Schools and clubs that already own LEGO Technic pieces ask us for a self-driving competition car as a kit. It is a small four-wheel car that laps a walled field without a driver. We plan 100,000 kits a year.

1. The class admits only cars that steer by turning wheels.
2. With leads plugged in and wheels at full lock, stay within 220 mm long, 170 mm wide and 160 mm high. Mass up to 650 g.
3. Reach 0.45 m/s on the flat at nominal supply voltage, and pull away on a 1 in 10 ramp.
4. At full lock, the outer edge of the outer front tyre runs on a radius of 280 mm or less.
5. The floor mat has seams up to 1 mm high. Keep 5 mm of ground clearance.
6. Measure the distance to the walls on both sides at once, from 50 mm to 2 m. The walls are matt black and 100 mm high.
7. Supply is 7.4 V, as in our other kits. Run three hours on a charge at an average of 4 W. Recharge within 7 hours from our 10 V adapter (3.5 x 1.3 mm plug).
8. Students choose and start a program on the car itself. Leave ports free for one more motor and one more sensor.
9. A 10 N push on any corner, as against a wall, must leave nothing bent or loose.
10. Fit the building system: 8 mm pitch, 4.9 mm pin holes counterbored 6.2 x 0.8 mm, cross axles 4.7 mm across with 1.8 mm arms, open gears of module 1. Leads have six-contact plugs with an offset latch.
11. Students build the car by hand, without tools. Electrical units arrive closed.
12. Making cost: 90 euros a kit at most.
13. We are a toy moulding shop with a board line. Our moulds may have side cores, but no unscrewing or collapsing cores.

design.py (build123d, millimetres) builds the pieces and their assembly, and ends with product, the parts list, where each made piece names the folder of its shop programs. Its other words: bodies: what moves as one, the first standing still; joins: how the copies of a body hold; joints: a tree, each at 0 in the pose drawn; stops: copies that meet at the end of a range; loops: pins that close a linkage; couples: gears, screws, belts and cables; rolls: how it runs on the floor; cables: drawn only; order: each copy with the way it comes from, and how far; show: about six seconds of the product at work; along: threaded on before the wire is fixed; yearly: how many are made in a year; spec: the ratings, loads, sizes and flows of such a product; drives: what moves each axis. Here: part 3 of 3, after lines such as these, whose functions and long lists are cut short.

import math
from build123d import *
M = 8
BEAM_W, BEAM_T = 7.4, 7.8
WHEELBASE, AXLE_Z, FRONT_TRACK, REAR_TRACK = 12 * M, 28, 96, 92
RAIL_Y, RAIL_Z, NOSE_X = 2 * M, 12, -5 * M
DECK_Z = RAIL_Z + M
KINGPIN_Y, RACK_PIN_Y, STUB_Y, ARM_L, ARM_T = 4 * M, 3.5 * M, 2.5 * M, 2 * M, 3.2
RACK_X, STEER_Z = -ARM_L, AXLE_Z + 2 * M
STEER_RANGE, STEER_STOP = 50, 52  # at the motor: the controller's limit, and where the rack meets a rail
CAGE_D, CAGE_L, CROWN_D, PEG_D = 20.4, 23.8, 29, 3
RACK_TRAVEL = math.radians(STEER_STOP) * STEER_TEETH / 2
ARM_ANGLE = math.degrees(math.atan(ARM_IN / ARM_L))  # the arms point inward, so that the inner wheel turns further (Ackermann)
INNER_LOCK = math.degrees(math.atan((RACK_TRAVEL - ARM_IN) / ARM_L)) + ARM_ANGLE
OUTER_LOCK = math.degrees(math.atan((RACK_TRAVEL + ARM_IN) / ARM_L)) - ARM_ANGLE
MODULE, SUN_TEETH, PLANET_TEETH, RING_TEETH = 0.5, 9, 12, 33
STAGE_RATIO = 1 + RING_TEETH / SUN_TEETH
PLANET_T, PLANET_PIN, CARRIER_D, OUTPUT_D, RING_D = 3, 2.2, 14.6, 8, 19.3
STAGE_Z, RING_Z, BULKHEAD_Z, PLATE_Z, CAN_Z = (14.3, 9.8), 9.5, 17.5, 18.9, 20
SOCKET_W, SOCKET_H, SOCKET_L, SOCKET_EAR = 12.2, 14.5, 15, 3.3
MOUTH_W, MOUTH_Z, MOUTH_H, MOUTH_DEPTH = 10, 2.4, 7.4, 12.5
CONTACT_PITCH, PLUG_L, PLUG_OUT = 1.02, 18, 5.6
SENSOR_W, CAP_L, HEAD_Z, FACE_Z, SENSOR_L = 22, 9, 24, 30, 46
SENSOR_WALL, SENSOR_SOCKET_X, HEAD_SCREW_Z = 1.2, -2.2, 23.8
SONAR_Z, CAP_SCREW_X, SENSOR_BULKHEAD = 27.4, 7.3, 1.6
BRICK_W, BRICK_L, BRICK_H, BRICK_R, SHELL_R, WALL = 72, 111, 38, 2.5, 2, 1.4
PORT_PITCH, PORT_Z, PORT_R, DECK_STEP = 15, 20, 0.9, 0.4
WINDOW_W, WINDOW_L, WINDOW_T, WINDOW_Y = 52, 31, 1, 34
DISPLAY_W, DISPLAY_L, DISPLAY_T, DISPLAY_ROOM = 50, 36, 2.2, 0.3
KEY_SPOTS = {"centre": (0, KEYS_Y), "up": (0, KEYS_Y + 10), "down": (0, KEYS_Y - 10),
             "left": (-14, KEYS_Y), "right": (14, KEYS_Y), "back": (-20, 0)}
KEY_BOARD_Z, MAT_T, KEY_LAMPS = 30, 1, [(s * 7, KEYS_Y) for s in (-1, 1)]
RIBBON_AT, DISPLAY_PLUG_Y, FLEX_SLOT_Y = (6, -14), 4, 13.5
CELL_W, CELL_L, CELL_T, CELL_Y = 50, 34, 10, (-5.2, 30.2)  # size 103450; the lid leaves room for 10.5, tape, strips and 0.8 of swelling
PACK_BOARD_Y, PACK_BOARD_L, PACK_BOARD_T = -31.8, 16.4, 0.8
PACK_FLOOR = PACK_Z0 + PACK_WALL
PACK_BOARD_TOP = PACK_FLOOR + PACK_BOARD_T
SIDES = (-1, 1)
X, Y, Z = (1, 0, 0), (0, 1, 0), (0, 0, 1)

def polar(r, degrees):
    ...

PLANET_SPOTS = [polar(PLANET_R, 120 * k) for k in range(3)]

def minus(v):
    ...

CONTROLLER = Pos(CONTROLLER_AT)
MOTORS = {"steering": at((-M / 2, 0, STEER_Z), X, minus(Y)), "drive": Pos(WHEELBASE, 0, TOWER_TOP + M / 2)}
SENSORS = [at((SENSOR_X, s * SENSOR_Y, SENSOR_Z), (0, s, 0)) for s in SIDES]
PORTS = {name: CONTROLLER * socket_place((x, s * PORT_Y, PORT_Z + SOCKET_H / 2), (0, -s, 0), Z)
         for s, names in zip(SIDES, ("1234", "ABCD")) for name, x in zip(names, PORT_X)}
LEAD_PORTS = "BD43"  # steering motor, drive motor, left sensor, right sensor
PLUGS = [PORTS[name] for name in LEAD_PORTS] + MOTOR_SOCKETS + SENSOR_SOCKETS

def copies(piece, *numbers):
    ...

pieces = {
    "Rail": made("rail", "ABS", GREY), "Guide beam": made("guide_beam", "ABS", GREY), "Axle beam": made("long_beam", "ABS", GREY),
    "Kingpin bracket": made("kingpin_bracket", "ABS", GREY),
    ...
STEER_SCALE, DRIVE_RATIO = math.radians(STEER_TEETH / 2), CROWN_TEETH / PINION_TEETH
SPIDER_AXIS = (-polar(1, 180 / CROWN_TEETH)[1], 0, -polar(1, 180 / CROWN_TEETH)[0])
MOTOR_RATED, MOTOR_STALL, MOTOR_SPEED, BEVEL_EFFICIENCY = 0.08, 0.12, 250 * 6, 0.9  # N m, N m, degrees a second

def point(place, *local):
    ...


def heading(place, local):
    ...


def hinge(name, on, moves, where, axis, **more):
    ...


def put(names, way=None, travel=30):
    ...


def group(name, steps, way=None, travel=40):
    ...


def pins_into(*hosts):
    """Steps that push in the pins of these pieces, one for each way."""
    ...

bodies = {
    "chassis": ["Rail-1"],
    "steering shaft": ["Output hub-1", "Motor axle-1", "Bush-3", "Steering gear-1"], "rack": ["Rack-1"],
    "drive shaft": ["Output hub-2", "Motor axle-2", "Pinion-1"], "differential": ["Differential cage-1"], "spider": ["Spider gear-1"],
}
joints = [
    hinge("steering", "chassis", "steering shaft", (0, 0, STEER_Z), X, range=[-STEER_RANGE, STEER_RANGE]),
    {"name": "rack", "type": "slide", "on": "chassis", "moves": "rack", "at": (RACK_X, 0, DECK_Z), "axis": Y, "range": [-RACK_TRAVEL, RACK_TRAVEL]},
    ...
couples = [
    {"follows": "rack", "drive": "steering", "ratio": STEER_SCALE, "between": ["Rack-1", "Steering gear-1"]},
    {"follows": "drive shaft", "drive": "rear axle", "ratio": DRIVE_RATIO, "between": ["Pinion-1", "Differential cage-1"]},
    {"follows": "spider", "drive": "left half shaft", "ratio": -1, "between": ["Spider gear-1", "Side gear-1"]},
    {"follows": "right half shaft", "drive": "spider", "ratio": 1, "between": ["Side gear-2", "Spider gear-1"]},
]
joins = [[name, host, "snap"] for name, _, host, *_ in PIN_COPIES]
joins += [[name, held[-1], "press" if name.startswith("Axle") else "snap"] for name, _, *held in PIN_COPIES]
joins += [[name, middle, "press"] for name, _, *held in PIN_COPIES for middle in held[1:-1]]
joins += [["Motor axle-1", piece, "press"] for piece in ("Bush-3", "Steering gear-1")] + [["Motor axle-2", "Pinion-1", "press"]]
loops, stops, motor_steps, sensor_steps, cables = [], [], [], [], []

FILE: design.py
for n, (s, side) in enumerate(zip(SIDES, ("left", "right")), 1):
    rear = [f"Side gear-{n}", f"Bush-{n}", f"Rim-{n + 2}"]
    bodies |= {f"{side} arm": [f"Steering arm-{n}"], f"{side} front wheel": [f"Stub axle-{n}", f"Rim-{n}", f"Tyre-{n}"],
               f"{side} rear wheel": [f"Half shaft-{n}", *rear, f"Tyre-{n + 2}"]}
    joints += [hinge(f"{side} kingpin", "chassis", f"{side} arm", (0, s * KINGPIN_Y, DECK_Z), Z, range=sorted((-s * INNER_LOCK, s * OUTER_LOCK))),
               hinge(f"{side} front wheel", f"{side} arm", f"{side} front wheel", (0, s * KINGPIN_Y, AXLE_Z), minus(Y)),
               hinge(f"{side} half shaft", "differential", f"{side} rear wheel", (WHEELBASE, s * (CAGE_L / 2 - 2), AXLE_Z), minus(Y))]
    loops.append({"between": [f"{side} arm", "rack"], "type": "slot", "at": (RACK_X, s * RACK_PIN_Y, AXLE_Z), "axis": Z, "along": (*polar(1, s * ARM_ANGLE), 0)})
    joins += [[f"Stub axle-{n}", f"Rim-{n}", "press"]] + [[f"Half shaft-{n}", piece, "press"] for piece in rear]
    joins += [[f"Tyre-{k}", f"Rim-{k}", "press"] for k in (n, n + 2)]
    stops.append({"joint": "rack", "at": -s * RACK_TRAVEL, "between": ["Rack-1", f"Rail-{n}"]})

# Motor units: rotor, first carrier and output, each stage 1 + 33 / 9
for n, ((unit, place), output, shaft) in enumerate(zip(MOTORS.items(), ("steering", "drive shaft"), ("steering shaft", "drive shaft")), 1):
    axis, first, rotor_name = heading(place, Z), f"{unit} first carrier", f"{unit} rotor"
    planets = [copies("Planet", *range(6 * n - 5 + 3 * k, 6 * n - 2 + 3 * k)) for k in (0, 1)]
    bodies |= {first: [f"Planet carrier-{n}"], rotor_name: [f"Rotor-{n}", f"Sun-{n}", f"Encoder magnet-{n}"]}
    joints += [hinge(first, "chassis", first, point(place, 0, 0, STAGE_Z[1]), axis), hinge(rotor_name, "chassis", rotor_name, point(place, 0, 0, CAN_Z), axis)]
    for k, (joint, body, sun_joint, sun_copy) in reversed(list(enumerate(((first, first, rotor_name, f"Sun-{n}"), (output, shaft, first, f"Planet carrier-{n}"))))):
        for copy, spot in zip(planets[k], PLANET_SPOTS):
            name = copy.lower().replace("-", " ")
            bodies[name] = [copy]
            joints.append(hinge(name, body, name, point(place, *spot, STAGE_Z[k] + PLANET_T / 2), axis))
            couples.append({"follows": name, "drive": joint, "ratio": -RING_TEETH / PLANET_TEETH, "between": [copy, f"Ring gear-{n}"], "planet": True})
        couples.append({"follows": sun_joint, "drive": joint, "ratio": STAGE_RATIO, "between": [sun_copy, planets[k][0]], "planet": True})
    joins += [[f"Rotor-{n}", f"Sun-{n}", "press"], [f"Rotor-{n}", f"Encoder magnet-{n}", "glue"], [f"Motor axle-{n}", f"Output hub-{n}", "press"],
              [f"Rear housing-{n}", f"Gear housing-{n}", "snap"], [f"Encoder board-{n}", f"Can motor-{n}", "solder"], [f"End socket-{n}", f"Encoder board-{n}", "solder"]]
    motor_steps.append([
        put(f"Gear housing-{n}"), put(f"Output hub-{n}", axis, 55), put(f"Ring gear-{n}", axis, 45), *(put(copy, axis, 45) for copy in planets[1]),
        put(f"Planet carrier-{n}", axis, 45), *(put(copy, axis, 45) for copy in planets[0]), put(f"Motor plate-{n}", axis, 45),
        *group(f"{unit} can", [put([f"Can motor-{n}", f"Rotor-{n}"]), put(f"Sun-{n}", minus(axis), 6), put(f"Encoder magnet-{n}", axis, 8)], axis),
        put(f"Board carrier-{n}", axis, 15), *group(f"{unit} encoder", [put(f"Encoder board-{n}"), put(f"End socket-{n}", axis, 5)], axis, 10), put(f"Rear housing-{n}", axis, 50)])

# Sensors. Each socket's four leads lie in a loop, so that they are plugged into the board while the head lies beside its case; the bridge from the socket's first pin to ground is left off
for n, place in enumerate(SENSORS, 1):
    axis, eyes = heading(place, Z), (2 * n - 1, 2 * n)
    joins += [[f"Transducer-{k}", f"Sonar board-{n}", "solder"] for k in eyes] + [[f"Eye ring-{k}", f"Sensor face-{n}", "glue"] for k in eyes]
    sensor_steps.append([
        put(f"Sensor cap-{n}"), put(f"Sensor socket-{n}", axis, 20), put(f"Sensor back-{n}", axis, 20), put(f"Short screw-{n + 6}", axis, 35),
        *group(f"sensor head {n}", [put(f"Sensor face-{n}"), put(f"Sonar board-{n}", minus(axis), 5), put(copies("Transducer", *eyes), axis, 22), put(copies("Eye ring", *eyes), axis, 6)], axis, 20),
        put(copies("Long screw", *(k + 6 for k in eyes)), minus(axis), 30)])
    for k, colour in enumerate(("black", "red", "yellow", "blue")):
        y, z = k - 1.5, SOCKET_L + 3 + 0.7 * k
        loop = [((SENSOR_SOCKET_X, y, SOCKET_L), Z), ((-4.6, y, z), minus(X)), ((-7.8, -4.6, z), minus(Y)), ((-2, -8, z), X), ((4.2, 0, z), Y), ((-2, 8, z + 1), minus(X)),
                ((-7.8, 4.6, z + 2), minus(Y)), ((-4.6, y, HEAD_Z - 1), X), ((SENSOR_SOCKET_X, y, SONAR_Z), Z)]
        cables.append({"d": 0.6, "finish": f"{colour} plastic", "through": [["chassis", point(place, *spot), heading(place, way)] for spot, way in loop]})

KEY_COPIES = ["Centre key-1", "Arrow key-1", "Arrow key-2", "Side key-1", "Side key-2", "Back key-1"]
SOCKET_COPIES = [f"Port socket-{list(PORTS).index(name) + 1}" for name in LEAD_PORTS] + copies("End socket", 1, 2) + copies("Sensor socket", 1, 2)
DOWN = minus(Z)
PACK_PARTS = ["Contact post-1", "Contact post-2", "Charge socket-1", "Thermistor-1"]
PILL_COPIES = copies("Contact pill", *range(1, len(KEY_SPOTS) + 1))

joins += [[name, "Key mat-1", "press"] for name in KEY_COPIES] + [["Key mat-1", name, "overmould"] for name in PILL_COPIES]
joins += [[name, "Main board-1", "solder"] for name in copies("Port socket", *range(1, 9)) + copies("Spring contact", 1, 2)]
joins += [[name, "Battery board-1", "solder"] for name in PACK_PARTS]
joins += [[f"Cell-{k}", "Battery tray-1", "glue"] for k in (1, 2)] + [["Thermistor-1", "Cell-1", "glue"]]
joins += [["Display-1", "Controller cover-1", "glue"], ["Window-1", "Display bezel-1", "glue"]]  # with adhesive tape, as the cells are
joins += [["Battery lid-1", "Battery tray-1", "weld"]]  # ultrasonic; drawn without the ridge that melts
joins += [["Battery tray-1", "Controller base-1", "snap"]]
joins += [[f"Plug-{n}", socket, "snap"] for n, socket in enumerate(SOCKET_COPIES, 1)]
controller_steps = [
    put("Controller base-1"),
    *group("main board", [put("Main board-1"), put(copies("Port socket", *range(1, 9)), Z, 5), put(copies("Spring contact", 1, 2), DOWN, 5)], Z, 20),
    *group("cover", [
        put("Controller cover-1"), put("Light guide-1", DOWN), *group("keys", [put(PILL_COPIES), put("Key mat-1", Z, 5), put(KEY_COPIES, Z, 5)], DOWN), put("Key board-1", DOWN),
        put(copies("Short screw", 1, 2, 3, 4), DOWN), put("Display-1", Z, 5), put("Display bezel-1", Z, 10), put("Window-1", Z, 5), put(copies("Short screw", 5, 6), DOWN)], Z),
    put("Port cap-1", Z), put(copies("Long screw", *range(1, 7)), DOWN),
    *group("battery", [
        put("Battery tray-1"), put(copies("Cell", 1, 2), Z, 15),
        *group("battery board", [put("Battery board-1"), put(PACK_PARTS, Z, 5)], Z, 15), put("Battery lid-1", Z, 15)], DOWN, 20)]

OUT = [minus(Y), Y]
wheel_steps = [group(f"wheel {n}", [put(f"Rim-{n}"), put(f"Tyre-{n}", way)], way, 30) for n, way in enumerate(OUT * 2, 1)]
tower_steps = [
    put("Axle frame-1"), *pins_into("Axle frame-1"), put(copies("Cross block", 5, 6), minus(X), 10), *pins_into("Cross block-5", "Cross block-6"),
    *(put(f"Upright-{n}", OUT[n - 1], 10) for n in (1, 2)), *pins_into("Upright-1", "Upright-2"),
    *(step for n in (1, 2) for step in ({"put": [f"Cross block-{n + 2}"], "path": [(0, -SIDES[n - 1] * 8.2, 0), (0, 0, -20)]}, put(f"Link-{n}", OUT[n - 1], 10))),
    *group("drive motor", motor_steps[1], Z, 45), put("Motor axle-2", DOWN, 50), put("Pinion-1", DOWN, 35),
    *pins_into("Link-1", "Link-2", "Gear housing-2"), put("Side beam-1", minus(X), 10), *pins_into("Side beam-1"), *group("controller", controller_steps, minus(X), 15)]
order = [
    put(copies("Rail", 1, 2)), *pins_into("Rail-1", "Rail-2"), put(["Guide beam-1", "Axle beam-1", "White beam-1", "White beam-2"], Z, 10), put("Guide beam-2", Z, 10), put("Rack-1", Z, 15),
    *(step for n in (1, 2) for step in group(f"knuckle {n}", [put(f"Steering arm-{n}"), put(f"Stub axle-{n}", OUT[2 - n], 35)], Z, 20)),
    *pins_into("Guide beam-1", "White beam-1", "White beam-2"),
    *group("steering gear", [
        *group("steering motor", motor_steps[0]), put("Motor axle-1", minus(X), 10), put("Bush-3", minus(X), 20), put("Steering gear-1", minus(X), 10),
        *pins_into("Gear housing-1"), put("Cross block-1", OUT[0], 10), put("Cross block-2", OUT[1], 10), put("Plug-5", X, 13)], Z, 25),
    *(step for pair in (copies("Kingpin bracket", 1, 2), copies("Short beam", 1, 2), copies("Short beam", 3, 4)) for step in (put(pair, Z), *pins_into(*pair))),
    put("Short beam-5", Z, 40), put("Nose frame-1", Z), *pins_into("Nose frame-1"), put(["White bracket-1", "Tan bracket-1"], Z, 20), *pins_into("White bracket-1", "Tan bracket-1"),
    *(step for n in (1, 2) for step in group(f"sensor {n}", sensor_steps[n - 1], Z)),
    *group("rear tower", tower_steps, Z, 50),
    *group("differential", [put("Differential cage-1"), {"put": ["Spider gear-1"], "from": minus(SPIDER_AXIS), "travel": 25}, put(copies("Side gear", 1, 2), minus(SPIDER_AXIS), 25)], DOWN),
    *(step for n in (1, 2) for step in (put(f"Half shaft-{n}", OUT[n - 1]), put(f"Bush-{n}", OUT[n - 1], 35), *wheel_steps[n + 1], *wheel_steps[n - 1])),
    *(put(f"Plug-{n}", heading(place, minus(Y)), 13) for n, place in enumerate(PLUGS, 1) if n != 5),
]


def lead(n, *way):
    """The flat lead from the controller's plug n to its unit's plug, through (point, heading) pairs; its spare length is left off."""
    start, end, middle = PLUGS[n], PLUGS[n + 4], (0, -PLUG_OUT, MOUTH_Z + MOUTH_H / 2 + 0.25)
    ends = (point(start, *middle), heading(start, minus(Y))), (point(end, *middle), heading(end, Y))
    return {"d": 2, "finish": "black plastic", "through": [["chassis", *spot] for spot in (ends[0], *way, ends[1])]}


def inner_lead(d, finish, *way):
    return {"d": d, "finish": finish, "through": [["chassis", point(CONTROLLER, *spot), towards] for spot, towards in way]}


# Supply: two cells in series, 7.4 V 2.05 Ah, through the battery board's protection (4.2 A) and fuse, two posts and two spring contacts to the main board.
# Charging: 10 V adapter, stepped down to 0.45 A; it starts from 1 to 43 C at the thermistor and breaks off at 50 C; full in about 5.5 hours.
# Rails on the main board: 7.4 V, 2.5 A behind the fuse and the switch transistor (centre key on, back key off), 5 V 1 A for sensors, encoders and USB host, 3.3 V 0.4 A for logic.
# Steering motor and its encoder: first bridge chip, output B, lead 0. Drive motor and its encoder: second bridge chip, output D, lead 1; 0.8 A stalled each, which opens the unit's own fuse.
# There is no emergency stop: the back key ends the program, and the processor then puts both bridges to sleep.
# Left sensor: input 4, lead 2. Right sensor: input 3, lead 3; 5 V 25 mA each. Keys and lamps: ribbon to the key board. Display: flex from the key board.
# The ribbon is 120 long and lies folded, so that it is plugged in while the cover lies beside the base. It has 16 cores and the flex 10; each is drawn as a few strands
CELL_TOP, PACK_PAD = PACK_FLOOR + CELL_T, (PACK_BOARD_Y + 6, PACK_BOARD_TOP)
CELL_TABS = {"plus": (-15, 1), "middle": (-9, 1), "link": (9, 0), "minus": (15, 0)}  # x, cell
RIBBON_WAY = [(0, PORT_Z + 0.6, minus(Y)), (-10, PORT_Z + 2.4, Z), (-6, PORT_Z + 4.2, Y), (32, PORT_Z + 4.2, Y), (33.4, PORT_Z + 5.5, Z), (32, PORT_Z + 6.8, minus(Y)),
              (-9, PORT_Z + 6.8, minus(Y)), (-10.4, PORT_Z + 8.1, Z), (0, KEY_BOARD_Z - 0.6, Y)]  # y from its connectors, z, heading
LEAD_Y = RAIL_Y - BEAM_W / 2 - 1.1  # the sensor leads lie along the rails' inner faces, where nothing moves
cables += [
    lead(0, ((38, 74, 73), DOWN), ((46, 56, 50), minus(Y)), ((50, 32, 47), minus(Y)), ((66, 17, 45), X), ((81, 8.5, 45), minus(Y))),
    lead(1, ((76, 76, 82), X), ((108, 48, 84), minus(Y)), ((102, 18, 122), Z), ((98, 8, 141), minus(Y))),
    *(lead(n, ((x, -65, 73), DOWN), ((x - 2, -54, 51), Y), ((x - 4, -32, 38), (0, 1, -1.2)), ((x - 8, 3 * s - 8, 21), (-0.3, 1, -0.5)), ((x - 26, M * s, RAIL_Z), minus(X)),
           ((M, s * LEAD_Y, RAIL_Z), minus(X)), ((-4 * M, s * LEAD_Y, RAIL_Z), minus(X)), ((-57, 6 * s, 30), Z), ((-57.5, 6 * s, 43), Z)) for n, x, s in ((2, 62, -1), (3, 50, 1))),
    *(inner_lead(0.4, "white plastic", *(((x, RIBBON_AT[1] + y, z), way) for y, z, way in RIBBON_WAY))
      for x in (RIBBON_AT[0] + dx for dx in (-3, -1, 1, 3))),
    *(inner_lead(0.3, "#c8862c plastic", ((x, WINDOW_Y - DISPLAY_L / 2, BRICK_H + 0.8), minus(Y)), ((x, FLEX_SLOT_Y, BRICK_H - 1), DOWN),
                 ((x, FLEX_SLOT_Y, KEY_BOARD_Z + 1.5), DOWN), ((x, DISPLAY_PLUG_Y + 3, KEY_BOARD_Z - 0.6), minus(Y))) for x in (-2, 0, 2)),
    *(inner_lead(0.3, "#c8862c plastic", ((x, CELL_Y[k] - 8, CELL_TOP + 0.15), minus(Y)), ((x, PACK_PAD[0] + 3, CELL_TOP + 0.5), minus(Y)),
                 ((x, PACK_PAD[0], CELL_TOP - 3), DOWN), ((x, *PACK_PAD), DOWN)) for x, k in CELL_TABS.values()),  # sleeved nickel strips
    *({"d": 1, "finish": "black plastic", "through": [["chassis", (M, s * y, RAIL_Z + z), way] for y, z, way in (  # a tie through each rail holds its lead
        (RAIL_Y, 0, Z), (RAIL_Y - 3.2, 5.2, (0, -s, 0)), (LEAD_Y - 1.6, 0, DOWN), (RAIL_Y - 3.2, -5.2, (0, s, 0)), (RAIL_Y, -0.5, Z))]} for s in SIDES),
]

product = {
    "name": "Four-wheel self-driving competition car",
    "yearly": 100000,
    "pieces": pieces, "bodies": bodies, "joins": joins, "joints": joints, "stops": stops, "loops": loops, "couples": couples,
    "drives": [
        {"joint": "steering", "by": ["Can motor-1", "Rotor-1"], "rated": MOTOR_RATED, "peak": MOTOR_STALL, "speed": MOTOR_SPEED, "brake": False},
        {"joint": "rear axle", "by": ["Can motor-2", "Rotor-2"], "rated": MOTOR_RATED * DRIVE_RATIO * BEVEL_EFFICIENCY,
         "peak": MOTOR_STALL * DRIVE_RATIO * BEVEL_EFFICIENCY, "speed": MOTOR_SPEED / DRIVE_RATIO, "brake": False}],
    "rolls": {"along": minus(X), "driven_by": "rear axle",
              "wheels": [["left front wheel", "Tyre-1"], ["right front wheel", "Tyre-2"], ["rear axle", "Tyre-3"], ["rear axle", "Tyre-4"]]},
    "cables": cables, "order": order,
    "show": [{"move": {"rear axle": 360}, "seconds": 1.5}, {"move": {"steering": STEER_RANGE, "rear axle": 540}, "seconds": 1.2},
             {"move": {"steering": -STEER_RANGE, "rear axle": 900}, "seconds": 1.8}, {"move": {"steering": 0, "rear axle": 1260}, "seconds": 1.5}],
    "spec": {"size": [191, 132, None], "grams": 570,
             "volts": 7.4, "watts": 4, "run_hours": 3},
}
